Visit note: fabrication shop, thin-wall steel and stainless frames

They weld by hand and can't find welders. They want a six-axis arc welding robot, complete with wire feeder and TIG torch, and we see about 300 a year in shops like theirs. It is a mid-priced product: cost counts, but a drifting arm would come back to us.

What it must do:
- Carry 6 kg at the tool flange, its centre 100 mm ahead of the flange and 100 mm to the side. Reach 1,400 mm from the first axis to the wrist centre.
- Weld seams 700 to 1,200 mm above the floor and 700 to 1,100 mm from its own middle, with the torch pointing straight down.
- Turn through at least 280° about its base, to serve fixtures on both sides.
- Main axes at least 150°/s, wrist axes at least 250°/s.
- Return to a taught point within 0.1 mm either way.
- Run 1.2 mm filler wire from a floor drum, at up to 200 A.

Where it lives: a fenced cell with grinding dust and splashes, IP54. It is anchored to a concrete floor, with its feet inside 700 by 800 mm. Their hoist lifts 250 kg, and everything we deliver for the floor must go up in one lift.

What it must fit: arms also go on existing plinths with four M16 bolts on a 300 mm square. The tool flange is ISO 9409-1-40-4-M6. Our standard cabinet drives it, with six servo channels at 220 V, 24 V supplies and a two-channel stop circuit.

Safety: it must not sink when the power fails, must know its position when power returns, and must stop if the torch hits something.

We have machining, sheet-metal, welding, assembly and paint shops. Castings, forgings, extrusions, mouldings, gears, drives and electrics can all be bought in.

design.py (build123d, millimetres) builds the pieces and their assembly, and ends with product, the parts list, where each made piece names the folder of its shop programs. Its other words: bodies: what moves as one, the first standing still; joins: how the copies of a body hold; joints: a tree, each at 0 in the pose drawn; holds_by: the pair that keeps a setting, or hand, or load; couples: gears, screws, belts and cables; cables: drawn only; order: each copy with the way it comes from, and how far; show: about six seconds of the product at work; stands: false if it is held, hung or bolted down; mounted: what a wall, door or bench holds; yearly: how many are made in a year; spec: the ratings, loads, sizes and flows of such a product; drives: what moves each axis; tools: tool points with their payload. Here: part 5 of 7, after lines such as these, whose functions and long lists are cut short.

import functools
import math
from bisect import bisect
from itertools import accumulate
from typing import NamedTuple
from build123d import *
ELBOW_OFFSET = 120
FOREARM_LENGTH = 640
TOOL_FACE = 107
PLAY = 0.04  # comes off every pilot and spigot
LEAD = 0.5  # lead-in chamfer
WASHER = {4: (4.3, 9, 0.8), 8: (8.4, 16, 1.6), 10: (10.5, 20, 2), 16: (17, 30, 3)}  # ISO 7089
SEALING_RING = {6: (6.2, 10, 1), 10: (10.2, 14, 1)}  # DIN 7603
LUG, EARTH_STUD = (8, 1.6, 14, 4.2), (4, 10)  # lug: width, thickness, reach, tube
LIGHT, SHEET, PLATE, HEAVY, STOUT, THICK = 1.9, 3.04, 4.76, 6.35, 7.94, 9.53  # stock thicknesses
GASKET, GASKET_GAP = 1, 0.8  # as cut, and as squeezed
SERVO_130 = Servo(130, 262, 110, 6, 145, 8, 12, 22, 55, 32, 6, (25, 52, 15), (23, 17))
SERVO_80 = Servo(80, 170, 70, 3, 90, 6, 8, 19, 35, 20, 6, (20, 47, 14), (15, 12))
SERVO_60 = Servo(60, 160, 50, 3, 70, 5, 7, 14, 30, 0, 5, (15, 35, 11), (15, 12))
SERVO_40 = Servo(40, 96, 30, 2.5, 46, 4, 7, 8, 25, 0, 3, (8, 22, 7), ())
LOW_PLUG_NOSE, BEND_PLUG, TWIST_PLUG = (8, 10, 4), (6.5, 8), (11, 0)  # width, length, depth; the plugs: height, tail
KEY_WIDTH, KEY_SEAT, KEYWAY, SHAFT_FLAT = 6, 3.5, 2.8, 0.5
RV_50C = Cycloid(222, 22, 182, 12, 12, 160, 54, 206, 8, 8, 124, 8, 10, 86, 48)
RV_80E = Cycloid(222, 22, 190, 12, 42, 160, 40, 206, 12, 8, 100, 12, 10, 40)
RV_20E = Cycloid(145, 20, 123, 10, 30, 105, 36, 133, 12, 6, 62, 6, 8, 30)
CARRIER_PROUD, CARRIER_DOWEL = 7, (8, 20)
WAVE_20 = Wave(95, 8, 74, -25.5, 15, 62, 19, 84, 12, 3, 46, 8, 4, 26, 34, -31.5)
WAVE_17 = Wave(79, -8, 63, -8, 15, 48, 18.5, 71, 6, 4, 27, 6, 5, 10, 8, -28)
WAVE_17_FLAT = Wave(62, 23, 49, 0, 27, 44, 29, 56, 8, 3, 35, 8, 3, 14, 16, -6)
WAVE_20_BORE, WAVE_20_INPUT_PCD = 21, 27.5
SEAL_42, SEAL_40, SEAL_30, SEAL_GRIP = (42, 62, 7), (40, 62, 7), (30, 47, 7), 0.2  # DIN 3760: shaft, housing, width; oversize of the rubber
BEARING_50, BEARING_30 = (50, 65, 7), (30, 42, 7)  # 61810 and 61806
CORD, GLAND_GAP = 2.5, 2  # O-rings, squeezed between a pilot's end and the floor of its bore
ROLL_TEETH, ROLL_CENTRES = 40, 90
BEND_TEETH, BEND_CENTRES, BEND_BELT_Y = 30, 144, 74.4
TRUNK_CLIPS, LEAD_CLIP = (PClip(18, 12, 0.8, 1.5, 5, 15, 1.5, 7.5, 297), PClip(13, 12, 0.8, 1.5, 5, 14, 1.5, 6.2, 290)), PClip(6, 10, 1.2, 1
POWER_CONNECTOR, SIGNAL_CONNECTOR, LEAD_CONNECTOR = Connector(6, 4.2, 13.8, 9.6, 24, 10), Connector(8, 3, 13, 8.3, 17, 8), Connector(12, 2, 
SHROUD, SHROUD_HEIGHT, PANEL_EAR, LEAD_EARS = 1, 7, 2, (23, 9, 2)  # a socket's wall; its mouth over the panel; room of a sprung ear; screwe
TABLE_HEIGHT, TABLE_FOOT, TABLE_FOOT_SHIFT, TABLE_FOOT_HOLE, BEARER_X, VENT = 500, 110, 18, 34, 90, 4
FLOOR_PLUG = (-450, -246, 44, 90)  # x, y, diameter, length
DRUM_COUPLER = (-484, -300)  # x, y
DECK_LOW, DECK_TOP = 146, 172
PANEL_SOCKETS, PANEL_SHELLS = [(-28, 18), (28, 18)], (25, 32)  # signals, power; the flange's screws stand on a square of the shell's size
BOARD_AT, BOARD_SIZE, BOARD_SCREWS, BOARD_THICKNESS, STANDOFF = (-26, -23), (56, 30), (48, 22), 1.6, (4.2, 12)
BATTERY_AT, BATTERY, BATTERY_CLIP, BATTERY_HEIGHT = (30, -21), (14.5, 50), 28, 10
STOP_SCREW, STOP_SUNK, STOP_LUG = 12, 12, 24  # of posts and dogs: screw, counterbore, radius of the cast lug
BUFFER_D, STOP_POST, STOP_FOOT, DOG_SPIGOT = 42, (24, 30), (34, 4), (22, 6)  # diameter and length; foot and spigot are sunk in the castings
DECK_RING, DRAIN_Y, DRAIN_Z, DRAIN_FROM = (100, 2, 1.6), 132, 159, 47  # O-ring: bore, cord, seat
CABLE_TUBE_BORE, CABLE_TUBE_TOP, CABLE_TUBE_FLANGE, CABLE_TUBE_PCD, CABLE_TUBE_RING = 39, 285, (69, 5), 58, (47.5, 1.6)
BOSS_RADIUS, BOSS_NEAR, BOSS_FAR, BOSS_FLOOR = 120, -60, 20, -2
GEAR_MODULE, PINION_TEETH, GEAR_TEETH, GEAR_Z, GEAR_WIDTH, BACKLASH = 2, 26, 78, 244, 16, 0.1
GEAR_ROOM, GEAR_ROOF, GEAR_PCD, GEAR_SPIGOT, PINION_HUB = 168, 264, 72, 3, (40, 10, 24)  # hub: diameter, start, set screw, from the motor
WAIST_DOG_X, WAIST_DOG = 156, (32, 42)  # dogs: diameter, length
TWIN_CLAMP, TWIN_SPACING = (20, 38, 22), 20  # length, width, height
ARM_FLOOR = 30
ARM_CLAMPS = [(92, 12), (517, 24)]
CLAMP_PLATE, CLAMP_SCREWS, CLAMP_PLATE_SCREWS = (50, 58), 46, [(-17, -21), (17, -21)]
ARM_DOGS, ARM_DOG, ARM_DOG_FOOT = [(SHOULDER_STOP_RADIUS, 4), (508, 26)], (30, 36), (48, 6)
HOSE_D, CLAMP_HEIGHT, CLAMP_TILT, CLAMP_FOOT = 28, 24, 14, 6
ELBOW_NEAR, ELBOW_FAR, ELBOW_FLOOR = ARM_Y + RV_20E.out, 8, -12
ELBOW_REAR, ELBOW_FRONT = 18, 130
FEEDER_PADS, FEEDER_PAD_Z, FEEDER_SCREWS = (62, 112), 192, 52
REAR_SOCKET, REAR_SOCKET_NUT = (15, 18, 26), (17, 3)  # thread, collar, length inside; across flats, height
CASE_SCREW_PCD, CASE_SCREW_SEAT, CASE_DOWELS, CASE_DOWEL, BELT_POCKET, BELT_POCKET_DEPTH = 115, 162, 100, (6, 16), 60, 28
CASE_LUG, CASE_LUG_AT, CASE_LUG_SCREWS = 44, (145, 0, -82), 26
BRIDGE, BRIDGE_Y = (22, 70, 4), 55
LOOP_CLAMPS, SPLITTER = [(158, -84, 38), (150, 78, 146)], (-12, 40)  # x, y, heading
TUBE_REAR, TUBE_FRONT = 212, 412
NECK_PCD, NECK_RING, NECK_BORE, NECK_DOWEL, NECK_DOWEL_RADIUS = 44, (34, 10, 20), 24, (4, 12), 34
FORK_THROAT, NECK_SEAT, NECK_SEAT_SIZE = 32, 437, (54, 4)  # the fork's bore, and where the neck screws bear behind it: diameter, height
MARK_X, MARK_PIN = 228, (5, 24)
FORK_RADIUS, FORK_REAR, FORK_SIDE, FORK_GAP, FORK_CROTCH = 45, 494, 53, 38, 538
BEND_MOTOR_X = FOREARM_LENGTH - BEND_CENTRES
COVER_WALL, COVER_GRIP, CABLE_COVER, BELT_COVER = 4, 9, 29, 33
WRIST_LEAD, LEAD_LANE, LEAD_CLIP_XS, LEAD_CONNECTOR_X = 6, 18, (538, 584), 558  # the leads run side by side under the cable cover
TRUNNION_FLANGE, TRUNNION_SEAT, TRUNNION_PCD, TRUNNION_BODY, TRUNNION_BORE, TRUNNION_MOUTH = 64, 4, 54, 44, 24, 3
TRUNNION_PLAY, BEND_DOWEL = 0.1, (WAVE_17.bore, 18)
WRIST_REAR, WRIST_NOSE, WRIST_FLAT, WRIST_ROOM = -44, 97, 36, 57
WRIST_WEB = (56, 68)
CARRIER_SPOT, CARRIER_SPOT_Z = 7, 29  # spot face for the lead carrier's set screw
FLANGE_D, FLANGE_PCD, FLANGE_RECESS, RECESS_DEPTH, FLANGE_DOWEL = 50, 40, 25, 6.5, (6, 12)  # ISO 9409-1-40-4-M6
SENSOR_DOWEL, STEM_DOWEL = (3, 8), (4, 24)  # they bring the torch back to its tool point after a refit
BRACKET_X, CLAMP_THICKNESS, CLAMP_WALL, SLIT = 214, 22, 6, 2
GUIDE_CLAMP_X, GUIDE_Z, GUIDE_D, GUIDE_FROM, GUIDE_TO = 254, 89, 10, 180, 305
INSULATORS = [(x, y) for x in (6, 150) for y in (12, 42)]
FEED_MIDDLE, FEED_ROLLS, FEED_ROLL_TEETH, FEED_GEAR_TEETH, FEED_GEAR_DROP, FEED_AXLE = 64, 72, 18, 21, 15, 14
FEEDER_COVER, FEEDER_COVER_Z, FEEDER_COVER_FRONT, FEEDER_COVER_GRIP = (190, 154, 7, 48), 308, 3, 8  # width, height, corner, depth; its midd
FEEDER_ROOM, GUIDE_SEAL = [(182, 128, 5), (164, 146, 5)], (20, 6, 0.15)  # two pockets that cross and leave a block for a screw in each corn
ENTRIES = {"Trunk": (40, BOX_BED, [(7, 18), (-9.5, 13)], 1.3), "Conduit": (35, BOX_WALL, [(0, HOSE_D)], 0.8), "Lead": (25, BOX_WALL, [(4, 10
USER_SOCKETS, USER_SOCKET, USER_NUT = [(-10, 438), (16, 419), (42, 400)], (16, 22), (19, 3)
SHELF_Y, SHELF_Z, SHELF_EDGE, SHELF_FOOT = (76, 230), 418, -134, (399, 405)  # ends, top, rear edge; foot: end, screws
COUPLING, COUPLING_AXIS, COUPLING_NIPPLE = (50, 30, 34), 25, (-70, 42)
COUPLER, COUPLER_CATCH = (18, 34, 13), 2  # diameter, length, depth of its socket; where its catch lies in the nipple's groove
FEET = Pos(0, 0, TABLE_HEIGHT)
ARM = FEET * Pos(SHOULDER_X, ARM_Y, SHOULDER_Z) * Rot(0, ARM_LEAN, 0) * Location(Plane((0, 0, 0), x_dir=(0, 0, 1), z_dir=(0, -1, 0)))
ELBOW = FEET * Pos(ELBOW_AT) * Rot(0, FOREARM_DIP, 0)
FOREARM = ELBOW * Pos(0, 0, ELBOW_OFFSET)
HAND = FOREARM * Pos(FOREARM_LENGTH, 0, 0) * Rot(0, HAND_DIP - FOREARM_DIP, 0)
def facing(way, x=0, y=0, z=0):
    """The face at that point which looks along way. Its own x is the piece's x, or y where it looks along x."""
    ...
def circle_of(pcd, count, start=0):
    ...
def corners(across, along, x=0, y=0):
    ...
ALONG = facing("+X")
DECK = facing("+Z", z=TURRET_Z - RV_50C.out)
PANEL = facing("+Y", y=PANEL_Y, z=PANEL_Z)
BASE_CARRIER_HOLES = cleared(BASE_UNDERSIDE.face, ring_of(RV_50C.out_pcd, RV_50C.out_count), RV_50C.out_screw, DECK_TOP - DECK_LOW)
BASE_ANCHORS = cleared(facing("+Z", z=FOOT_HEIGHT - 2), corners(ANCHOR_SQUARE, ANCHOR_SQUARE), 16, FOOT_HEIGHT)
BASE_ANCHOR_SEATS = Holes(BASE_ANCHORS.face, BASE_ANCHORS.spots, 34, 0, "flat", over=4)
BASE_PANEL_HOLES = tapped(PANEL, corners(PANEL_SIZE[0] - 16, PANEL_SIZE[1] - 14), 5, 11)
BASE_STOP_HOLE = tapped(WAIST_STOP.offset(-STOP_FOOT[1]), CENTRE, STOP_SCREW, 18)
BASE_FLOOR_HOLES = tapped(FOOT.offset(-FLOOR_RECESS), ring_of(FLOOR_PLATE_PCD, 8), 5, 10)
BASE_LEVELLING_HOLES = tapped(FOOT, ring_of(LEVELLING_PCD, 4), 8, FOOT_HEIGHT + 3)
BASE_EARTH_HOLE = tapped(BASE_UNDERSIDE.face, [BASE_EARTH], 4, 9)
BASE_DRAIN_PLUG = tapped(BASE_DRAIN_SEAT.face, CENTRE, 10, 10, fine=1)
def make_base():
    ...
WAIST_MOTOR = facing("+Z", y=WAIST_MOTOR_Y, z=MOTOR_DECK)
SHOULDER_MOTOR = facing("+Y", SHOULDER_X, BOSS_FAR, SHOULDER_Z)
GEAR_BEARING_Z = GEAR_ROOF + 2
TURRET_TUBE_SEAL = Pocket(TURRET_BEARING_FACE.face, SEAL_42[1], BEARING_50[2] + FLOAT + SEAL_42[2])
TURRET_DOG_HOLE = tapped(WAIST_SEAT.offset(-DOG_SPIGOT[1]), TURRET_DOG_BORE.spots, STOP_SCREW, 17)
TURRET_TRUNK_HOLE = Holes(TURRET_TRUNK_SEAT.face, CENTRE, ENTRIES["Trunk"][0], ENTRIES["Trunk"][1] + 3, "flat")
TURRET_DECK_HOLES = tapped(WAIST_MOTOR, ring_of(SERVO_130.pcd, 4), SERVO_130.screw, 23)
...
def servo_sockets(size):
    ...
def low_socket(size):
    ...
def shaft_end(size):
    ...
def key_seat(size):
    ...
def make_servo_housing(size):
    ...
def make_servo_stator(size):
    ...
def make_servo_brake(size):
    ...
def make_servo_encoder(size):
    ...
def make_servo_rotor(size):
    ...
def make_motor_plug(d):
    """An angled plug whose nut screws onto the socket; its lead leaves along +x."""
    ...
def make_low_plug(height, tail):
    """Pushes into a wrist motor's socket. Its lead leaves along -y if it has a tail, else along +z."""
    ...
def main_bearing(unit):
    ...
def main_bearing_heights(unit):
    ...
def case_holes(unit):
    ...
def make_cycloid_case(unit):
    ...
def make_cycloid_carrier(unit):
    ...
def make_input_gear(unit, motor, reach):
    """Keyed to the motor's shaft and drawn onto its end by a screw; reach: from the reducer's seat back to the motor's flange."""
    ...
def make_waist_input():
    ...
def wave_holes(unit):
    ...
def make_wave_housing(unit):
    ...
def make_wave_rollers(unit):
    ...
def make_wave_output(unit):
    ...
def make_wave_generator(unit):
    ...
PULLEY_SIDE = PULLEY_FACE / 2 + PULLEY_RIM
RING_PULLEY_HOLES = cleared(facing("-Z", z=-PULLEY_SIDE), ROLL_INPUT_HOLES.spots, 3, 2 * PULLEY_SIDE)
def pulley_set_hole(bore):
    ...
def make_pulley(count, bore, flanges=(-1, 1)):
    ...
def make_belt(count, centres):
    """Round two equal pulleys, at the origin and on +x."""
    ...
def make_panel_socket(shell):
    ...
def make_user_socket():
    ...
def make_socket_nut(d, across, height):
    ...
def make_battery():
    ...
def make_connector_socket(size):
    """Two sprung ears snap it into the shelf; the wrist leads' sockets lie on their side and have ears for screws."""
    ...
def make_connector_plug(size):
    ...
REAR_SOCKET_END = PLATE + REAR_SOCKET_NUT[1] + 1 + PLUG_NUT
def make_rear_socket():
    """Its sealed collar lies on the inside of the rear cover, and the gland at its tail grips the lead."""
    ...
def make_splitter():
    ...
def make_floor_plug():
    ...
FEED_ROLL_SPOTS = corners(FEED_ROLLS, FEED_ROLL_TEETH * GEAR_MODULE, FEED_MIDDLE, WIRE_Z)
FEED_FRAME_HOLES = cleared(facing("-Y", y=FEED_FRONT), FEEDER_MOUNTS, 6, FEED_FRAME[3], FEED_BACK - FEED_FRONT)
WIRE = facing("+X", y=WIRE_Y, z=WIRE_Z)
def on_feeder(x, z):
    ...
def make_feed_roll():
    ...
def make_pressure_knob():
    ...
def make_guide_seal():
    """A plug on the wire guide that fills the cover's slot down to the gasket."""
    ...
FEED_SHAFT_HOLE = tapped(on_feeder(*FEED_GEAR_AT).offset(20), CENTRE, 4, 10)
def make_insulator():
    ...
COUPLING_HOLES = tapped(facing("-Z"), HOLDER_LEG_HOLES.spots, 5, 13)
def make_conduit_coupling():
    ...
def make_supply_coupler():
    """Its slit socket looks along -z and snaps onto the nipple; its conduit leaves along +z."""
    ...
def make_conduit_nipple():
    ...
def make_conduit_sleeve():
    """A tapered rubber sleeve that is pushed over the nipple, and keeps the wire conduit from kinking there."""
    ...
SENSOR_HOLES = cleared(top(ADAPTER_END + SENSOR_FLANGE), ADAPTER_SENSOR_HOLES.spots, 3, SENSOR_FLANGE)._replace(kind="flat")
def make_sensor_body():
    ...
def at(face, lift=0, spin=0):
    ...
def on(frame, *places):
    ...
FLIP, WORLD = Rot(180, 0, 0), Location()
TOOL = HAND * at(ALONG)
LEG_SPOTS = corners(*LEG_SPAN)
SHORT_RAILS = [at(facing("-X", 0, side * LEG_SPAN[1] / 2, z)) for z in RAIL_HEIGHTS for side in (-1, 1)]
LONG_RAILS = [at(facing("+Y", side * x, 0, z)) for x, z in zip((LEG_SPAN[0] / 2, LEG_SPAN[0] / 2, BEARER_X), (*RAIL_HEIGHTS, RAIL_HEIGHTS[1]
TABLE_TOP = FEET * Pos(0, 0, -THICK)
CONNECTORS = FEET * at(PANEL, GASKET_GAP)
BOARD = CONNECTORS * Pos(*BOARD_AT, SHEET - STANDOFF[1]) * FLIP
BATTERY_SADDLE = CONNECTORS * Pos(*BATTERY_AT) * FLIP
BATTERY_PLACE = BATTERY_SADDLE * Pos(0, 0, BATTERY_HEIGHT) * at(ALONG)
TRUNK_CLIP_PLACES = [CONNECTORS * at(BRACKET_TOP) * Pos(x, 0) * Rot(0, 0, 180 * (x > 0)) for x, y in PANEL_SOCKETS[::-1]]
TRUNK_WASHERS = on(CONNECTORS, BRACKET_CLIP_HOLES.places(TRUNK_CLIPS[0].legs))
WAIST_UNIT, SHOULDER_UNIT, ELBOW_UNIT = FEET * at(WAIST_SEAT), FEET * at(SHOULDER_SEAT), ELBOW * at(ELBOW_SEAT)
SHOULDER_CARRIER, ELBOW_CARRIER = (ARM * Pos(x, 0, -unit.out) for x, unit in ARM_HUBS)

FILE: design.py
ROLL_WAVE = FOREARM * at(ROLL_UNIT)
BEND_WAVE = FOREARM * at(facing("-Y", FOREARM_LENGTH, FORK_SIDE))
TWIST_WAVE = HAND * at(TWIST_UNIT)
WAIST_SERVO = FEET * at(facing("-Z", *WAIST_MOTOR.origin), spin=90)
SHOULDER_SERVO = FEET * at(facing("-Y", *SHOULDER_MOTOR.origin), spin=90)
ELBOW_SERVO = ELBOW * at(facing("-Y", *ELBOW_MOTOR.origin), spin=-90)
ROLL_SERVO = FOREARM * at(facing("+X", ELBOW_FRONT - HEAVY, ROLL_CENTRES))
BEND_SHAFT = FOREARM * at(facing("+Y", BEND_MOTOR_X, FORK_SIDE))
BEND_SERVO = BEND_SHAFT * Rot(0, 0, 180)
TWIST_SERVO = HAND * at(facing("+X", WRIST_WEB[0]), spin=180)
MAIN_SERVOS, WRIST_SERVOS, WRIST_SHAFTS = [WAIST_SERVO, SHOULDER_SERVO], [BEND_SERVO, TWIST_SERVO], [BEND_SHAFT, TWIST_SERVO]
WAIST_SEAL, SHOULDER_SEAL = FEET * at(TURRET_TUBE_SEAL.face, -TURRET_TUBE_SEAL.depth), SHOULDER_SERVO * Pos(0, 0, TURRET_FAR_SEAL.depth - SEAL_40[2])
PINION_SET = WAIST_SERVO * at(PINION_SET_HOLE.face, SERVO_130.shaft / 2 - KEY_SEAT + KEY_WIDTH + 6 - PINION_HUB[0] / 2)


def plugs(motor, size, *turns):
    return [motor * at(face, spin=spin) for face, spin in zip(servo_sockets(size), turns)]


LARGE_PLUGS = plugs(WAIST_SERVO, SERVO_130, -25, -3) + plugs(SHOULDER_SERVO, SERVO_130, 0, 0)
SMALL_PLUGS = plugs(ELBOW_SERVO, SERVO_80, 0, 0) + plugs(ROLL_SERVO, SERVO_60, 180, 180)
LOW_PLUGS = [motor * at(low_socket(SERVO_40)) for motor in WRIST_SERVOS]

ROLL_BELT = ROLL_WAVE * Pos(0, 0, WAVE_20.hub_end - PULLEY_SIDE)
BEND_BELT = FOREARM * at(facing("+Y", BEND_MOTOR_X, BEND_BELT_Y))
ROLL_PULLEY, BEND_PULLEYS = ROLL_BELT * Pos(ROLL_CENTRES, 0), [BEND_BELT, BEND_BELT * Pos(BEND_CENTRES, 0)]
TRUNNION = FOREARM * at(facing("+Y", FOREARM_LENGTH, TRUNNION_SEAT - FORK_SIDE))
CENTRE_GEAR, GEAR_BEARING, CABLE_TUBE = (FEET * Pos(0, 0, z) for z in (GEAR_Z, GEAR_BEARING_Z, DECK_LOW))
ROLL_AXIS = FOREARM * at(ALONG)
COVERS = [FOREARM * at(side, GASKET_GAP) for side in (FORK_FAR, FORK_NEAR)]
FORK_DECK, WINDOW, LEAD_CARRIER_PLACE = FOREARM * at(FORK_NEAR), FOREARM * at(CASE_LOBE), HAND * at(facing("-Y"))
LEAD_CLIPS = [FORK_DECK * Pos(x, z) * Rot(0, 0, math.copysign(90, -z)) for x, z in LEAD_CLIP_SPOTS]
LEAD_CONNECTORS = [FORK_DECK * at(facing("-X", LEAD_CONNECTOR_X, lane, LEAD_CONNECTOR.width / 2 + SHROUD), spin=180) for lane in (LEAD_LANE, -LEAD_LANE)]
LEAD_WASHERS = on(FOREARM, FORK_CLIP_HOLES.places(LEAD_CLIP.legs))
TORCH_CLAMPS = [TOOL * Pos(0, 0, x) for x in (BRACKET_X, GUIDE_CLAMP_X)]

CARRIER_SEATS = [on(ARM, holes.seats()) for holes in ARM_HUB_HOLES]
CLAMP_PLATES = on(ARM, [Pos(x, y, ARM_FLOOR) for x, y in ARM_CLAMPS])
LOOP_PLATE = ELBOW * Pos(0, 0, ELBOW_OFFSET + CASE_LUG_AT[2] - HEAVY)
CONDUIT_CLAMPS = [CLAMP_PLATES[0] * at(top(SHEET), spin=180), CLAMP_PLATES[1] * at(top(SHEET)),
                  LOOP_PLATE * Pos(*LOOP_CLAMPS[0][:2], HEAVY) * Rot(0, 0, LOOP_CLAMPS[0][2] + 180), LOOP_PLATE * Pos(*LOOP_CLAMPS[1][:2]) * Rot(0, 0, LOOP_CLAMPS[1][2]) * FLIP]
CLAMP_RINGS = [clamp * Pos(0, 0, CLAMP_HEIGHT) * Rot(0, -CLAMP_TILT, 0) for clamp in CONDUIT_CLAMPS]
SPLITTER_PLACE = CLAMP_RINGS[3] * at(ALONG)
STOPS = on(FEET, BASE_STOP_HOLE.places(STOP_FOOT[1]), TURRET_STOP_HOLES.places(STOP_FOOT[1])) + on(ELBOW, ELBOW_STOP_HOLES.places(STOP_FOOT[1]))
DOGS = on(FEET, TURRET_DOG_HOLE.places(DOG_SPIGOT[1])) + on(ARM, ARM_DOG_HOLES.places(DOG_SPIGOT[1]))
HOSE_CLAMPS = [place * Rot(0, 0, spin) for place, spin in zip(on(FEET, *(holes.places() for holes in TURRET_HOSE_HOLES)), (70, 0))]
PLUG_SEATS = on(FEET, TURRET_PLUG_HOLE.places(), TURRET_GREASE_HOLES.places()) + on(ELBOW, ELBOW_GREASE_HOLES.places(), ELBOW_PLUG_HOLE.places()) + on(FEET, BASE_DRAIN_PLUG.places())
DOWELS = [place * Pos(unit.out_pcd / 2, 0, unit.out - CARRIER_DOWEL[1] / 2) for place, unit in ((WAIST_UNIT, RV_50C), (SHOULDER_CARRIER, RV_80E), (ELBOW_CARRIER, RV_20E))]
REAR_PLATE, WRIST_LID, LID = ELBOW * at(ELBOW_TAIL, GASKET_GAP), HAND * at(WRIST_BACK, GASKET_GAP), FEET * at(BOX_RIM, GASKET_GAP)
REAR_SOCKET_PLACES = on(REAR_PLATE, REAR_SOCKET_HOLES.places(-PLATE))
REAR_PLUGS = [place * Pos(0, 0, REAR_SOCKET_END) * Rot(0, 0, 40) for place in REAR_SOCKET_PLACES]
POWER_PLACES, SIGNAL_PLACES = ([FEET * Pos(x, y, SHELF_Z + SHROUD_HEIGHT) for x, y in spots] for spots in SHELF_SPOTS.values())
USER_SOCKET_PLACES = [LID * Pos(x, y) for x, y in from_rear(USER_SOCKETS)]
ENTRY_PLACES = {name: on(FEET, [place * Rot(0, 0, 90 * (name == "Trunk")) for place in holes.places()]) for name, holes in BOX_ENTRIES.items()}
EARTH_STUDS = on(CONNECTORS, PANEL_EARTH_HOLE.places()) + on(LID, LID_EARTH_HOLE.places())
EARTH_LUGS = [*(stud * Pos(0, 0, -SHEET) * Rot(0, 0, spin) * FLIP for stud, spin in zip(EARTH_STUDS, (180, 90))), FEET * BASE_EARTH_HOLE.places()[0] * Rot(0, 0, -90),
              *(FEET * place * Rot(0, 0, 90) for place in BOX_EARTH_HOLES.places())]
DRESS_CLIPS = on(ARM, ARM_TOOLING_HOLES.places()[1:3])
INSULATOR_PLACES = on(ELBOW, [Pos(x, y, FEEDER_PAD_Z + THICK) for x, y in INSULATORS])
FEEDER_COVER_PLACE = ELBOW * at(on_feeder(FEED_MIDDLE, FEEDER_COVER_Z), GASKET_GAP)
GUIDE_SEALS = [ELBOW * at(WIRE, FEED_MIDDLE + side * (FEEDER_COVER[0] + FEEDER_ROOM[0][0]) / 4 - GUIDE_SEAL[1] / 2) for side in (-1, 1)]  # in the middle of the cover's side walls
HOSE_ARM_PLACE = ELBOW * Pos(0, 0, FEEDER_PAD_Z - HEAVY)
COUPLING_PLACE = FEET * at(HOLDER_SEAT)
FLOOR_PLUG_PLACE = at(facing("-X", *FLOOR_PLUG[:2], FLOOR_PLUG[2] / 2))
SUPPLY_COUPLERS = [COUPLING_PLACE * at(facing("+X", COUPLING_NIPPLE[1] - COUPLER[2], z=COUPLING_AXIS)), at(facing("+X", *DRUM_COUPLER, COUPLER[0] / 2))]

# the feed gear drives both lower rolls, and each of these the roll above it
FEED_MESH = math.degrees(math.atan2(FEED_GEAR_DROP, FEED_ROLLS / 2))
FEED_GEAR_TURN = 90


def meshed(turned_by, count, way):
    """How far a feed roll is turned that lies that way from a wheel of count teeth."""
    return way + 180 + (180 - (turned_by - way) * count) / FEED_ROLL_TEETH


LOWER_ROLL_TURNS = [meshed(FEED_GEAR_TURN, FEED_GEAR_TEETH, way) for way in (180 - FEED_MESH, FEED_MESH)]
FEED_ROLL_PLACES = [ELBOW * at(on_feeder(*spot), spin=spin) for spot, spin in zip(FEED_ROLL_SPOTS, [meshed(spin, FEED_ROLL_TEETH, 90) for spin in LOWER_ROLL_TURNS[::-1]] + LOWER_ROLL_TURNS)]


def o_ring(seat, depth):
    return seat * Pos(0, 0, depth)


class Screws(NamedTuple):
    standard: str
    m: int
    length: int
    body: str
    places: list
    finish: str = "blackened steel"


CAP, BUTTON, SET = "ISO4762", "ISO7380", "ISO4026"
ORANGE, BRIGHT = "#d8581c paint", "stainless steel"
STOP_SEAT = Pos(0, 0, STOP_POST[1] - STOP_SUNK)
# The black and the painted screws are of class 12.9; all go in with thread locker, which also seals the threads that run through a wall
SCREWS = {
    "Anchor bolt": Screws(CAP, 16, 50, "base", on(FEET, BASE_ANCHOR_SEATS.places(WASHER[16][2]))),
    "Waist carrier screw": Screws(CAP, 10, 40, "base", on(FEET, BASE_CARRIER_HOLES.seats())),
    "Cable tube screw": Screws(CAP, 4, 12, "base", on(CABLE_TUBE, CABLE_TUBE_HOLES.seats())),
    "Liner screw": Screws(CAP, 4, 10, "base", on(CABLE_TUBE, LINER_HOLES[0].seats())),
    "Trunk bracket screw": Screws(CAP, 4, 6, "base", on(CONNECTORS, BRACKET_FOOT_HOLES.seats()), BRIGHT),
    "Trunk clip screw": Screws(CAP, 4, 8, "base", [place * Pos(0, 0, WASHER[4][2]) for place in TRUNK_WASHERS], BRIGHT),
    "Waist stop screw": Screws(CAP, STOP_SCREW, 35, "base", [STOPS[0] * STOP_SEAT]),
    "Levelling screw": Screws(CAP, 8, 25, "base", [FEET * Pos(x, y, 25) for x, y in BASE_LEVELLING_HOLES.spots]),
    "Floor plate screw": Screws(BUTTON, 5, 12, "base", on(FEET, BASE_FLOOR_HOLES.places(GASKET_GAP + SHEET)), BRIGHT),
    "Base earth screw": Screws(CAP, 4, 8, "base", [EARTH_LUGS[2] * Pos(0, 0, LUG[1])], BRIGHT),
    "Connector plate screw": Screws(BUTTON, 5, 12, "base", on(FEET, BASE_PANEL_HOLES.places(GASKET_GAP + SHEET)), BRIGHT),
    "Socket screw": Screws(CAP, 3, 6, "base", on(CONNECTORS, PANEL_SOCKET_HOLES.places(3)), BRIGHT),
    "Board screw": Screws(CAP, 3, 6, "base", on(BOARD, [Pos(x, y, BOARD_THICKNESS) for x, y in corners(*BOARD_SCREWS)]), BRIGHT),
    "Battery clip screw": Screws(CAP, 3, 6, "base", on(BATTERY_SADDLE, [Pos(x, y, 3) for x, y in circle_of(BATTERY_CLIP, 2, 90)]), BRIGHT),
    "Centre gear screw": Screws(CAP, 5, 20, "centre gear", on(CENTRE_GEAR, GEAR_HOLES.seats())),
    "Pinion set screw": Screws(SET, 5, 6, "waist rotor", [PINION_SET]),
    "Waist case screw": Screws(CAP, 8, 35, "turret", on(WAIST_UNIT, case_holes(RV_50C).seats())),
    "Waist dog screw": Screws(CAP, STOP_SCREW, 50, "turret", [DOGS[0] * Pos(0, 0, WAIST_DOG[1] - STOP_SUNK)]),
    "Waist motor screw": Screws(CAP, 8, 25, "turret", on(FEET, TURRET_DECK_HOLES.places(SERVO_130.flange))),
    "Shoulder case screw": Screws(CAP, 8, 35, "turret", on(SHOULDER_UNIT, case_holes(RV_80E).seats()), ORANGE),
    "Shoulder motor screw": Screws(CAP, 8, 25, "turret", on(FEET, TURRET_FAR_HOLES.places(SERVO_130.flange))),
    "Shoulder draw screw": Screws(CAP, 6, 20, "shoulder rotor", on(SHOULDER_SERVO, shaft_end(SERVO_130).places(8))),
    "Elbow draw screw": Screws(CAP, 6, 20, "elbow rotor", on(ELBOW_SERVO, shaft_end(SERVO_80).places(8))),
    "Twist draw screw": Screws(CAP, 3, 8, "twist rotor", on(TWIST_SERVO, shaft_end(SERVO_40).places(2))),
    "Shoulder stop screw": Screws(CAP, STOP_SCREW, 40, "turret", [place * STOP_SEAT for place in STOPS[1:3]]),
    "Hose clamp screw": Screws(CAP, 6, 30, "turret", [place * Pos(0, 0, TWIN_CLAMP[2]) for place in HOSE_CLAMPS]),
    "Stand screw": Screws(CAP, 6, 16, "turret", on(FEET, STAND_FOOT_HOLES.seats())),
    "Box screw": Screws(CAP, 6, 20, "turret", on(FEET, BOX_STAND_HOLES.places(SEALING_RING[6][2]))),
    "Box earth screw": Screws(CAP, 4, 8, "turret", [place * Pos(0, 0, LUG[1]) for place in EARTH_LUGS[3:]], BRIGHT),
    "Shelf screw": Screws(CAP, 4, 8, "turret", on(FEET, SHELF_FOOT_HOLES.seats()), BRIGHT),
    "Lid screw": Screws(BUTTON, 4, 12, "turret", on(FEET, BOX_LID_HOLES.places(GASKET_GAP + SHEET))),
    "Holder screw": Screws(CAP, 5, 12, "turret", on(FEET, HOLDER_FOOT_HOLES.seats())),
    "Coupling screw": Screws(CAP, 5, 16, "turret", on(COUPLING_PLACE, COUPLING_HOLES.places(PLATE))),
    "Shoulder carrier screw": Screws(CAP, 10, 35, "arm", [place * Pos(0, 0, WASHER[10][2]) for place in CARRIER_SEATS[0]]),
    "Elbow carrier screw": Screws(CAP, 8, 35, "arm", [place * Pos(0, 0, WASHER[8][2]) for place in CARRIER_SEATS[1]]),
    "Arm dog screw": Screws(CAP, STOP_SCREW, 50, "arm", [place * Pos(0, 0, ARM_DOG[1] - STOP_SUNK) for place in DOGS[1:]]),
    "Hub cap screw": Screws(BUTTON, 4, 10, "arm", on(ARM, *(holes.places(SHEET) for holes in ARM_CAP_HOLES)), ORANGE),
    "Clamp plate screw": Screws(CAP, 5, 12, "arm", [place * Pos(x, y, SHEET) for place in CLAMP_PLATES for x, y in CLAMP_PLATE_SCREWS]),
    "Arm clamp screw": Screws(CAP, 5, 20, "arm", [place * Pos(x, y, CLAMP_FOOT) for place in CONDUIT_CLAMPS[:2] for x, y in CLAMP_SPOTS]),
    "Oval cover screw": Screws(BUTTON, 5, 10, "arm", on(ARM, *(holes.places(SHEET) for holes in ARM_OVAL_HOLES))),
    "Elbow case screw": Screws(CAP, 6, 30, "elbow", on(ELBOW_UNIT, case_holes(RV_20E).seats()), ORANGE),
    "Elbow motor screw": Screws(CAP, 6, 20, "elbow", on(ELBOW, ELBOW_FAR_HOLES.places(SERVO_80.flange))),
    "Elbow stop screw": Screws(CAP, STOP_SCREW, 45, "elbow", [place * STOP_SEAT for place in STOPS[3:]]),
    "Rear cover screw": Screws(BUTTON, 4, 12, "elbow", on(REAR_PLATE, REAR_COVER_HOLES.places()), ORANGE),
    "Roll case screw": Screws(CAP, 6, 45, "elbow", on(FOREARM, CASE_SCREW_HOLES.seats()), ORANGE),
    "Roll reducer screw": Screws(CAP, 3, 16, "elbow", on(ROLL_WAVE, wave_holes(WAVE_20).seats())),
    "Roll motor screw": Screws(CAP, 5, 12, "elbow", on(ROLL_SERVO, servo_holes(SERVO_60).seats())),
    "Roll plate screw": Screws(CAP, 5, 16, "elbow", on(FOREARM, CASE_PLATE_HOLES.places(HEAVY))),
    "Window cover screw": Screws(BUTTON, 4, 10, "elbow", on(FOREARM, CASE_WINDOW_HOLES.places(GASKET_GAP + SHEET)), ORANGE),
    "Loop plate screw": Screws(CAP, 5, 16, "elbow", on(FOREARM, CASE_LUG_HOLES.places(HEAVY))),
    "Loop clamp screw": Screws(CAP, 5, 12, "elbow", [place * Pos(x, y, CLAMP_FOOT) for place in CONDUIT_CLAMPS[2:] for x, y in CLAMP_SPOTS], BRIGHT),
    "Feeder base screw": Screws(CAP, 6, 20, "elbow", on(ELBOW, ELBOW_TOP_HOLES.places(THICK))),
    "Insulator screw": Screws(CAP, 6, 10, "elbow", on(ELBOW, FEEDER_FOOT_HOLES.seats()), BRIGHT),
    "Feed frame screw": Screws(CAP, 6, 16, "elbow", on(ELBOW, FEED_FRAME_HOLES.seats())),
    "Feeder back screw": Screws(BUTTON, 6, 10, "elbow", on(ELBOW, FEEDER_BACK_HOLES.seats()), BRIGHT),
    "Feeder gear screw": Screws(CAP, 4, 12, "elbow", on(ELBOW, FEED_SHAFT_HOLE.places(4))),
    "Feeder cover screw": Screws(CAP, 4, 12, "elbow", on(FEEDER_COVER_PLACE, FEEDER_COVER_HOLES.seats()), BRIGHT),
    "Hose arm screw": Screws(CAP, 6, 16, "elbow", [HOSE_ARM_PLACE * Pos(x, y) * FLIP for x, y in HOSE_ROOT_SPOTS]),
    "Hose extension screw": Screws(CAP, 6, 12, "elbow", on(ELBOW, HOSE_STRIP_HOLES.seats())),
    "Hose tie screw": Screws(BUTTON, 6, 12, "elbow", on(ELBOW, HOSE_TIP_HOLES.seats())),
    "Ring pulley screw": Screws(CAP, 3, 16, "roll input", on(ROLL_BELT, RING_PULLEY_HOLES.seats())),
    "Roll set screw": Screws(SET, 3, 6, "roll rotor", on(ROLL_PULLEY, pulley_set_hole(SERVO_60.shaft).places(-SHAFT_FLAT))),
    "Roll flange screw": Screws(CAP, 4, 25, "forearm", on(ROLL_AXIS, ROLL_FLANGE_HOLES.seats())),
    "Tube screw": Screws(CAP, 6, 25, "forearm", on(ROLL_AXIS, ROLL_TUBE_HOLES.seats())),
    "Neck screw": Screws(CAP, 5, 40, "forearm", on(FOREARM, TUBE_NECK_HOLES.places(NECK_SEAT - TUBE_FRONT))),
    "Bend reducer screw": Screws(CAP, 4, 16, "forearm", on(BEND_WAVE, wave_holes(WAVE_17).seats())),
    "Trunnion screw": Screws(BUTTON, 4, 12, "forearm", on(TRUNNION, TRUNNION_HOLES.seats())),
    "Bend motor screw": Screws(CAP, 4, 10, "forearm", on(BEND_SHAFT, BEND_MOTOR_HOLES.seats())),
    "Bend plate screw": Screws(CAP, 4, 10, "forearm", on(FOREARM, FORK_PLATE_HOLES.places(SHEET))),
    "Belt cover screw": Screws(CAP, 3, 16, "forearm", on(COVERS[0], cover_holes(BELT_COVER).seats()), ORANGE),
    "Cable cover screw": Screws(CAP, 3, 16, "forearm", on(COVERS[1], cover_holes(CABLE_COVER).seats()), ORANGE),
    "Lead clip screw": Screws(CAP, 4, 10, "forearm", [place * Pos(0, 0, WASHER[4][2]) for place in LEAD_WASHERS]),
    "Lead socket screw": Screws(CAP, 3, 8, "forearm", on(FOREARM, FORK_CONNECTOR_HOLES.places(LEAD_EARS[2]))),
    "Bend motor set screw": Screws(SET, 3, 6, "bend rotor", on(BEND_PULLEYS[0], pulley_set_hole(SERVO_40.shaft).places(-SHAFT_FLAT))),
    "Bend input set screw": Screws(SET, 3, 6, "bend input", on(BEND_PULLEYS[1], pulley_set_hole(WAVE_17.hub).places(-SHAFT_FLAT))),
    "Bend output screw": Screws(CAP, 5, 12, "wrist", [HAND * at(facing("-Y", x, WRIST_ROOM / 2 + 0.5, z)) for x, z in WRIST_OUTPUT_HOLES.spots]),
    "Carrier set screw": Screws(SET, 4, 8, "wrist", on(HAND, WRIST_CARRIER_HOLE.places(BEARING_30[1] / 2 - PLAY + 8 - CARRIER_SPOT_Z))),
    "Twist motor screw": Screws(CAP, 4, 12, "wrist", on(HAND, WRIST_MOTOR_HOLES.seats())),
    "Twist reducer screw": Screws(CAP, 3, 30, "wrist", on(TWIST_WAVE, wave_holes(WAVE_17_FLAT).seats())),
    "Wrist cap screw": Screws(CAP, 3, 10, "wrist", on(WRIST_LID, WRIST_CAP_SCREW_HOLES.seats()), ORANGE),
    "Flange screw": Screws(CAP, 3, 12, "flange", on(TOOL * Pos(0, 0, TWIST_OUTPUT), FLANGE_HOLES.seats())),
    "Adapter screw": Screws(CAP, 6, 16, "flange", on(TOOL * Pos(0, 0, TOOL_FACE), ADAPTER_HOLES.seats())),
    "Sensor screw": Screws(CAP, 3, 12, "flange", on(TOOL, SENSOR_HOLES.seats())),
    "Torch clamp screw": Screws(CAP, 5, 25, "flange", [place * size.clearances[0].seats()[0] for place, size in zip(TORCH_CLAMPS, (TORCH_BRACKET, GUIDE_CLAMP))]),
    "Rod clamp screw": Screws(CAP, 5, 16, "flange", [place * size.clearances[1].seats()[0] for place, size in zip(TORCH_CLAMPS, (TORCH_BRACKET, GUIDE_CLAMP))]),
}


def screw(name):
    return make_screw(*SCREWS[name][:3])


if __name__ == "__main__":
    main_housing, main_stator, main_rotor, main_brake, main_encoder = (make(SERVO_130) for make in (make_servo_housing, make_servo_stator, make_servo_rotor, make_servo_brake, make_servo_encoder))
    wrist_housing, wrist_stator, wrist_rotor, wrist_brake, wrist_encoder = (make(SERVO_40) for make in (make_servo_housing, make_servo_stator, make_servo_rotor, make_servo_brake, make_servo_encoder))
    main_ball, elbow_ball, roll_ball, wrist_ball = (make_ring(*size.bearing) for size in (SERVO_130, SERVO_80, SERVO_60, SERVO_40))
    waist_bearing, shoulder_bearing, elbow_bearing = (make_ring(*main_bearing(unit)) for unit in (RV_50C, RV_80E, RV_20E))
    large_plug, large_encoder_plug, small_plug, small_encoder_plug = map(make_motor_plug, SERVO_130.sockets + SERVO_80.sockets)
    main_key, main_ring = make_key(SERVO_130.key), make_o_ring(SERVO_130.pilot - 2 * CORD, CORD)

    washer, standoff, trunk_entry = make_ring(*WASHER[16]), make_ring(3, *STANDOFF), make_entry(*ENTRIES["Trunk"])
    post, buffer, plug_ring, box_ring = make_stop_post(), make_ring(STOP_POST[0], BUFFER_D, STOP_POST[1]), make_ring(*SEALING_RING[10]), make_ring(*SEALING_RING[6])
    lug, stud, earth_nut, dress_clip = make_lug(), make_stud(*EARTH_STUD), make_nut(EARTH_STUD[0]), make_dress_clip()
    screw_plug, carrier_dowel, tube_dowel = make_screw_plug(), make_diamond_pin(*CARRIER_DOWEL), make_dowel(*NECK_DOWEL)
    lead_entry, conduit_entry, user_socket, user_nut = make_entry(*ENTRIES["Lead"]), make_entry(*ENTRIES["Conduit"]), make_user_socket(), make_socket_nut(USER_SOCKET[0], *USER_NUT)
    power_socket, signal_socket, lead_socket = map(make_connector_socket, (POWER_CONNECTOR, SIGNAL_CONNECTOR, LEAD_CONNECTOR))
    power_plug, signal_plug, lead_plug = map(make_connector_plug, (POWER_CONNECTOR, SIGNAL_CONNECTOR, LEAD_CONNECTOR))
    rear_socket, rear_nut, rear_plug = make_rear_socket(), make_socket_nut(REAR_SOCKET[0], *REAR_SOCKET_NUT), make_motor_plug(REAR_SOCKET[0])
    lead_clip, clip_washer = make_clip_band(LEAD_CLIP), make_ring(*WASHER[4])
    arm_dog, clamp_plate, oval_cover, conduit_clamp = make_arm_dog(), make_clamp_plate(), make_oval_cover(), make_saddle(HOSE_D, CLAMP_HEIGHT, CLAMP_SCREWS, 5, CLAMP_FOOT, CLAMP_TILT)
    bend_pulley, shoulder_washer, elbow_washer, hose_clamp = make_pulley(BEND_TEETH, SERVO_40.shaft), make_ring(*WASHER[10]), make_ring(*WASHER[8]), make_hose_clamp()
    insulator, feed_roll, supply_coupler, pressure_knob, small_nut, guide_seal = make_insulator(), make_feed_roll(), make_supply_coupler(), make_pressure_knob(), make_nut(6), make_guide_seal()
    foot, leg, short_rail, long_rail, anchor_nut = make_table_foot(), make_table_leg(), make_short_rail(), make_long_rail(), make_nut(16)
    assembly = Compound(children=[
        *[Pos(x, y) * Rot(0, 0, 180 + 90 * k) * foot for k, (x, y) in enumerate(LEG_SPOTS)],  # Table foot
        *[Pos(x, y, TABLE_HEIGHT / 2) * leg for x, y in LEG_SPOTS],  # Table leg
        *[place * short_rail for place in SHORT_RAILS],  # Short rail
        *[place * long_rail for place in LONG_RAILS],  # Long rail
        TABLE_TOP * make_table_top(),  # Table top-1
        *[TABLE_TOP * Pos(x, y) * FLIP * anchor_nut for x, y in BASE_ANCHORS.spots],  # Anchor nut
        FEET * make_base(),  # Base-1
        *[FEET * place * washer for place in BASE_ANCHOR_SEATS.places()],  # Anchor washer
        CABLE_TUBE * make_cable_tube(),  # Cable tube-1
        CABLE_TUBE * Pos(0, 0, CABLE_TUBE_RING[1] / 2) * make_o_ring(SEAL_42[0], 2),  # Cable tube O-ring-1
        CABLE_TUBE * make_tube_liner(),  # Tube liner-1
        FEET * at(DECK, -DECK_RING[2] / 2) * make_o_ring(*DECK_RING[:2]),  # Deck O-ring-1
        FEET * at(BASE_FLOOR_HOLES.face) * make_floor_gasket(),  # Floor gasket-1
        FEET * at(BASE_FLOOR_HOLES.face, GASKET_GAP) * make_floor_plate(),  # Floor plate-1
        FEET * at(PANEL) * make_panel_gasket(),  # Panel gasket-1
        CONNECTORS * make_connector_plate(),  # Connector plate-1
        CONNECTORS * make_trunk_bracket(),  # Trunk bracket-1
        TRUNK_CLIP_PLACES[0] * make_clip_band(TRUNK_CLIPS[0]),  # Power clip band-1
        TRUNK_CLIP_PLACES[0] * make_clip_liner(TRUNK_CLIPS[0]),  # Power clip liner-1
        TRUNK_CLIP_PLACES[1] * make_clip_band(TRUNK_CLIPS[1]),  # Signal clip band-1
        TRUNK_CLIP_PLACES[1] * make_clip_liner(TRUNK_CLIPS[1]),  # Signal clip liner-1
        *[place * clip_washer for place in TRUNK_WASHERS],  # Trunk clip washer
        *[place * FLIP * stud for place in EARTH_STUDS],  # Earth stud
        *[place * lug for place in EARTH_LUGS],  # Earth lug
        *[place * Pos(0, 0, LUG[1]) * earth_nut for place in EARTH_LUGS[:2]],  # Earth nut
        CONNECTORS * Pos(*PANEL_SOCKETS[0], SHEET) * make_panel_socket(PANEL_SHELLS[0]),  # Signal socket-1
        CONNECTORS * Pos(*PANEL_SOCKETS[1], SHEET) * make_panel_socket(PANEL_SHELLS[1]),  # Power socket-1
        *[CONNECTORS * place * FLIP * standoff for place in PANEL_STANDOFF_HOLES.places()],  # Standoff
        BOARD * make_battery_board(),  # Battery board-1
        BATTERY_SADDLE * make_battery_clip(),  # Battery clip-1
        BATTERY_PLACE * make_battery(),  # Battery-1
        FLOOR_PLUG_PLACE * make_floor_plug(),  # Supply plug-1
        *[place * post for place in STOPS],  # Stop post
        STOPS[0] * buffer,  # Waist buffer sleeve-1
        *[place * buffer for place in STOPS[1:]],  # Buffer sleeve
        *[place * carrier_dowel for place in DOWELS],  # Carrier dowel
        *[place * plug_ring for place in PLUG_SEATS],  # Plug sealing ring
        *[place * Pos(0, 0, SEALING_RING[10][2]) * screw_plug for place in PLUG_SEATS],  # Screw plug
        FEET * make_turret(),  # Turret-1
        WAIST_UNIT * make_cycloid_case(RV_50C),  # Waist reducer case-1
        WAIST_UNIT * make_cycloid_carrier(RV_50C),  # Waist reducer carrier-1
        WAIST_UNIT * make_waist_input(),  # Waist reducer input-1
        *[WAIST_UNIT * Pos(0, 0, z) * waist_bearing for z in main_bearing_heights(RV_50C)],  # Waist main bearing
        o_ring(WAIST_UNIT, -RV_50C.pilot_length - GLAND_GAP / 2) * make_o_ring(RV_50C.pilot - 2 * CORD, CORD),  # Waist O-ring-1
        CENTRE_GEAR * make_centre_gear(),  # Centre gear-1
        GEAR_BEARING * make_bearing_ring(*BEARING_50, True),  # Gear bearing inner ring-1
        GEAR_BEARING * make_bearing_ring(*BEARING_50, False),  # Gear bearing outer ring-1
        WAIST_SEAL * make_lip_seal(*SEAL_42),  # Waist lip seal-1
        SHOULDER_SEAL * make_lip_seal(*SEAL_40),  # Large lip seal-1
        WAIST_SERVO * make_pinion(),  # Pinion-1
        DOGS[0] * make_waist_dog(),  # Waist dog-1
        *[place * main_housing for place in MAIN_SERVOS],  # Main motor housing
        *[place * main_stator for place in MAIN_SERVOS],  # Main motor stator
        *[place * main_rotor for place in MAIN_SERVOS],  # Main motor rotor
        *[place * main_brake for place in MAIN_SERVOS],  # Main motor brake
        *[place * main_encoder for place in MAIN_SERVOS],  # Main motor encoder
        *[place * Pos(0, 0, z) * main_ball for place in MAIN_SERVOS for z in servo_bearings(SERVO_130)],  # Main motor bearing
        *[place * key_seat(SERVO_130) * main_key for place in MAIN_SERVOS],  # Main key
        *[o_ring(place, SERVO_130.pilot_length + GLAND_GAP / 2) * main_ring for place in MAIN_SERVOS],  # Main motor O-ring
        *[place * large_plug for place in LARGE_PLUGS[::2]],  # Large motor plug
        *[place * large_encoder_plug for place in LARGE_PLUGS[1::2]],  # Large encoder plug
        SHOULDER_UNIT * make_cycloid_case(RV_80E),  # Shoulder reducer case-1
        SHOULDER_CARRIER * make_cycloid_carrier(RV_80E),  # Shoulder reducer carrier-1
        SHOULDER_SERVO * Pos(0, 0, BOSS_FAR - BOSS_NEAR) * make_input_gear(RV_80E, SERVO_130, BOSS_FAR - BOSS_NEAR),  # Shoulder reducer input-1
        *[SHOULDER_UNIT * Pos(0, 0, z) * shoulder_bearing for z in main_bearing_heights(RV_80E)],  # Shoulder main bearing
        o_ring(SHOULDER_UNIT, -RV_80E.pilot_length - GLAND_GAP / 2) * make_o_ring(RV_80E.pilot - 2 * CORD, CORD),  # Shoulder O-ring-1
        *[place * hose_clamp for place in HOSE_CLAMPS],  # Hose clamp
        FEET * make_box_stand(),  # Box stand-1
        FEET * make_junction_box(),  # Junction box-1
        *[FEET * place * box_ring for place in BOX_STAND_HOLES.places()],  # Box sealing ring
        FEET * at(BOX_RIM) * make_box_gasket(),  # Box gasket-1
        LID * make_box_lid(),  # Box lid-1
        FEET * make_connector_shelf(),  # Connector shelf-1
        *[place * power_socket for place in POWER_PLACES],  # Power connector socket
        *[place * power_plug for place in POWER_PLACES],  # Power connector plug
        *[place * signal_socket for place in SIGNAL_PLACES],  # Signal connector socket
        *[place * signal_plug for place in SIGNAL_PLACES],  # Signal connector plug
        *[place * trunk_entry for place in ENTRY_PLACES["Trunk"] + on(FEET, TURRET_TRUNK_HOLE.places())],  # Trunk grommet
        *[place * conduit_entry for place in ENTRY_PLACES["Conduit"]],  # Conduit grommet
        *[place * lead_entry for place in ENTRY_PLACES["Lead"]],  # Lead grommet
        *[place * user_socket for place in USER_SOCKET_PLACES],  # User socket
        *[place * Pos(0, 0, SHEET) * user_nut for place in USER_SOCKET_PLACES],  # User socket nut
        FEET * make_conduit_holder(),  # Conduit holder-1
        COUPLING_PLACE * make_conduit_coupling(),  # Conduit coupling block-1
        COUPLING_PLACE * at(facing("+X", z=COUPLING_AXIS)) * make_conduit_nipple(),  # Conduit coupling nipple-1
        COUPLING_PLACE * at(facing("+X", z=COUPLING_AXIS)) * make_conduit_sleeve(),  # Conduit sleeve-1
        *[place * supply_coupler for place in SUPPLY_COUPLERS],  # Supply coupler
        ARM * make_lower_arm(),  # Lower arm-1
        *[place * arm_dog for place in DOGS[1:]],  # Arm dog
        *[place * shoulder_washer for place in CARRIER_SEATS[0]],  # Shoulder carrier washer
        *[place * elbow_washer for place in CARRIER_SEATS[1]],  # Elbow carrier washer
        ARM * at(ARM_CAP_SEATS[0].face) * make_shoulder_cap(),  # Shoulder cap-1
        ARM * at(ARM_CAP_SEATS[1].face) * make_elbow_cap(),  # Elbow cap-1
        *[place * clamp_plate for place in CLAMP_PLATES],  # Clamp plate
        *[place * conduit_clamp for place in CONDUIT_CLAMPS],  # Conduit clamp
        *[ARM * at(face) * oval_cover for face in OVAL_FACES],  # Oval cover
        *[place * dress_clip for place in DRESS_CLIPS],  # Dress clip
        ELBOW * make_elbow_housing(),  # Elbow housing-1
        ELBOW_UNIT * make_cycloid_case(RV_20E),  # Elbow reducer case-1
        ELBOW_CARRIER * make_cycloid_carrier(RV_20E),  # Elbow reducer carrier-1
        ELBOW_SERVO * Pos(0, 0, ELBOW_FAR - ELBOW_NEAR) * make_input_gear(RV_20E, SERVO_80, ELBOW_FAR - ELBOW_NEAR),  # Elbow reducer input-1
        *[ELBOW_UNIT * Pos(0, 0, z) * elbow_bearing for z in main_bearing_heights(RV_20E)],  # Elbow main bearing
        o_ring(ELBOW_UNIT, -RV_20E.pilot_length - GLAND_GAP / 2) * make_o_ring(RV_20E.pilot - 2 * CORD, CORD),  # Elbow O-ring-1
        ELBOW_SERVO * Pos(0, 0, ELBOW_FAR_SEAL.depth - SEAL_30[2]) * make_lip_seal(*SEAL_30),  # Small lip seal-1
        ELBOW_SERVO * make_servo_housing(SERVO_80),  # Elbow motor housing-1
        ELBOW_SERVO * make_servo_stator(SERVO_80),  # Elbow motor stator-1
        ELBOW_SERVO * make_servo_rotor(SERVO_80),  # Elbow motor rotor-1
        ELBOW_SERVO * make_servo_brake(SERVO_80),  # Elbow motor brake-1
        ELBOW_SERVO * make_servo_encoder(SERVO_80),  # Elbow motor encoder-1
        *[ELBOW_SERVO * Pos(0, 0, z) * elbow_ball for z in servo_bearings(SERVO_80)],  # Elbow motor bearing
        ELBOW_SERVO * key_seat(SERVO_80) * make_key(SERVO_80.key),  # Elbow key-1
        o_ring(ELBOW_SERVO, SERVO_80.pilot_length + GLAND_GAP / 2) * make_o_ring(SERVO_80.pilot - 2 * CORD, CORD),  # Elbow motor O-ring-1
        *[place * small_plug for place in SMALL_PLUGS[::2]],  # Small motor plug
        *[place * small_encoder_plug for place in SMALL_PLUGS[1::2]],  # Small encoder plug
        ELBOW * at(ELBOW_TAIL) * make_rear_gasket(),  # Rear gasket-1
        REAR_PLATE * make_rear_cover(),  # Rear cover-1
        *[place * rear_socket for place in REAR_SOCKET_PLACES],  # Rear socket
        *[place * Pos(0, 0, PLATE) * rear_nut for place in REAR_SOCKET_PLACES],  # Rear socket nut
        *[place * rear_plug for place in REAR_PLUGS],  # Rear hybrid plug
        FOREARM * make_roll_case(),  # Roll case-1
        FOREARM * at(CASE_REAR, -CASE_BRIDGE_SEAT.depth) * Pos(BRIDGE_Y, 0) * make_belt_bridge(),  # Belt bridge-1
        WINDOW * make_window_gasket(),  # Window gasket-1
        WINDOW * Pos(0, 0, GASKET_GAP) * make_window_cover(),  # Window cover-1
        ELBOW * ELBOW_DOWEL_HOLES.places(-CASE_DOWEL[1] / 2)[0] * make_dowel(*CASE_DOWEL),  # Roll case dowel-1
        ELBOW * ELBOW_DOWEL_HOLES.places(CASE_DOWEL[1] / 2)[1] * Rot(0, 0, 90) * FLIP * make_diamond_pin(*CASE_DOWEL),  # Roll case diamond pin-1
        ROLL_WAVE * make_wave_housing(WAVE_20),  # Roll reducer housing-1
        ROLL_WAVE * make_wave_rollers(WAVE_20),  # Roll reducer rollers-1
        ROLL_WAVE * make_wave_output(WAVE_20),  # Roll reducer flexspline-1
        ROLL_WAVE * make_wave_generator(WAVE_20),  # Roll reducer wave generator-1
        ROLL_BELT * make_pulley(ROLL_TEETH, WAVE_20_BORE, (1,)),  # Ring pulley-1
        ROLL_PULLEY * make_pulley(ROLL_TEETH, SERVO_60.shaft, (-1,)),  # Roll pulley-1
        ROLL_BELT * make_belt(ROLL_TEETH, ROLL_CENTRES),  # Roll belt-1
        ROLL_SERVO * make_roll_plate(),  # Roll motor plate-1
        ROLL_SERVO * make_servo_housing(SERVO_60),  # Roll motor housing-1
        ROLL_SERVO * make_servo_stator(SERVO_60),  # Roll motor stator-1
        ROLL_SERVO * make_servo_rotor(SERVO_60),  # Roll motor rotor-1
        ROLL_SERVO * make_servo_brake(SERVO_60),  # Roll motor brake-1
        ROLL_SERVO * make_servo_encoder(SERVO_60),  # Roll motor encoder-1
        *[ROLL_SERVO * Pos(0, 0, z) * roll_ball for z in servo_bearings(SERVO_60)],  # Roll motor bearing
        LOOP_PLATE * make_loop_plate(),  # Loop plate-1
        SPLITTER_PLACE * make_splitter(),  # Harness splitter-1
        ROLL_AXIS * make_roll_flange(),  # Roll flange-1
        ROLL_AXIS * Pos(0, 0, ROLL_SPIGOT_END) * make_roll_sleeve(),  # Roll sleeve-1
        FOREARM * make_forearm_tube(),  # Forearm tube-1
        FOREARM * at(TUBE_MARK_HOLE.face, -TUBE_MARK_HOLE.depth + LEAD) * make_spring_pin(*MARK_PIN),  # Zero pin-1
        FOREARM * at(TUBE_END, -NECK_RING[1] / 2) * make_neck_ring(),  # Neck ring-1
        *[FOREARM * holes.places(-NECK_DOWEL[1] / 2)[0] * tube_dowel for holes in (TUBE_DOWEL_HOLE, TUBE_ROOT_DOWEL_HOLE)],  # Neck dowel
        FOREARM * make_wrist_fork(),  # Wrist fork-1
        BEND_WAVE * make_wave_housing(WAVE_17),  # Bend reducer housing-1
        BEND_WAVE * make_wave_rollers(WAVE_17),  # Bend reducer rollers-1
        HAND * at(facing("-Y", y=FORK_SIDE)) * make_wave_output(WAVE_17),  # Bend reducer flexspline-1
        BEND_WAVE * make_wave_generator(WAVE_17),  # Bend reducer wave generator-1
        *[place * bend_pulley for place in BEND_PULLEYS],  # Bend pulley
        BEND_BELT * make_belt(BEND_TEETH, BEND_CENTRES),  # Bend belt-1
        BEND_SHAFT * make_bend_plate(),  # Bend motor plate-1
        *[place * wrist_housing for place in WRIST_SERVOS],  # Wrist motor housing
        *[place * wrist_stator for place in WRIST_SERVOS],  # Wrist motor stator
        *[place * wrist_rotor for place in WRIST_SHAFTS],  # Wrist motor rotor
        *[place * wrist_brake for place in WRIST_SERVOS],  # Wrist motor brake
        *[place * wrist_encoder for place in WRIST_SERVOS],  # Wrist motor encoder
        *[place * Pos(0, 0, z) * wrist_ball for place in WRIST_SERVOS for z in servo_bearings(SERVO_40)],  # Wrist motor bearing
        TRUNNION * make_trunnion(),  # Trunnion-1
        LEAD_CARRIER_PLACE * make_lead_carrier(),  # Lead carrier-1
        LEAD_CARRIER_PLACE * make_lead_grip(),  # Carrier grommet-1
        LOW_PLUGS[0] * make_low_plug(*BEND_PLUG),  # Bend motor plug-1
        LOW_PLUGS[1] * make_low_plug(*TWIST_PLUG),  # Twist motor plug-1
        TRUNNION * Pos(0, 0, TRUNNION_SHOULDER) * make_bearing_ring(*BEARING_30, True),  # Wrist bearing inner ring-1
        TRUNNION * Pos(0, 0, TRUNNION_SHOULDER) * make_bearing_ring(*BEARING_30, False),  # Wrist bearing outer ring-1
        *[place * lead_clip for place in LEAD_CLIPS],  # Lead clip
        *[place * clip_washer for place in LEAD_WASHERS],  # Lead clip washer
        *[place * lead_socket for place in LEAD_CONNECTORS],  # Lead connector socket
        *[place * lead_plug for place in LEAD_CONNECTORS],  # Lead connector plug
        FOREARM * at(FORK_FAR) * make_belt_cover_gasket(),  # Belt cover gasket-1
        FOREARM * at(FORK_NEAR) * make_cable_cover_gasket(),  # Cable cover gasket-1
        COVERS[0] * make_belt_cover(),  # Belt cover-1
        COVERS[1] * make_cable_cover(),  # Cable cover-1
        HAND * make_wrist_body(),  # Wrist body-1
        HAND * WRIST_DOWEL_HOLE.places(3)[0] * FLIP * make_dowel(*BEND_DOWEL),  # Bend dowel-1
        HAND * at(WRIST_BACK) * make_wrist_gasket(),  # Wrist gasket-1
        WRIST_LID * make_wrist_cap(),  # Wrist cap-1
        TWIST_WAVE * make_wave_housing(WAVE_17_FLAT),  # Twist reducer housing-1
        TWIST_WAVE * make_wave_rollers(WAVE_17_FLAT),  # Twist reducer rollers-1
        TWIST_WAVE * make_wave_output(WAVE_17_FLAT),  # Twist reducer flexspline-1
        TWIST_WAVE * Rot(0, 0, 180) * make_wave_generator(WAVE_17_FLAT),  # Twist reducer wave generator-1
        TOOL * Pos(0, 0, TWIST_OUTPUT) * make_tool_flange(),  # Tool flange-1
        TOOL * Pos(FLANGE_PCD / 2, 0, TOOL_FACE - FLANGE_DOWEL[1] / 2) * make_dowel(*FLANGE_DOWEL),  # Tool dowel-1
        TOOL * Pos(0, 0, TOOL_FACE) * make_sensor_adapter(),  # Sensor adapter-1
        TOOL * Pos(0, 0, TOOL_FACE) * ADAPTER_SENSOR_DOWEL_HOLE.places(SENSOR_DOWEL[1] / 2)[0] * Rot(0, 0, 90) * FLIP * make_diamond_pin(*SENSOR_DOWEL),  # Sensor dowel-1
        TORCH_CLAMPS[0] * at(facing("+X", -STEM_DOWEL[1] / 2, z=CLAMP_THICKNESS / 2)) * make_dowel(*STEM_DOWEL),  # Stem dowel-1
        TOOL * make_sensor_body(),  # Collision sensor body-1
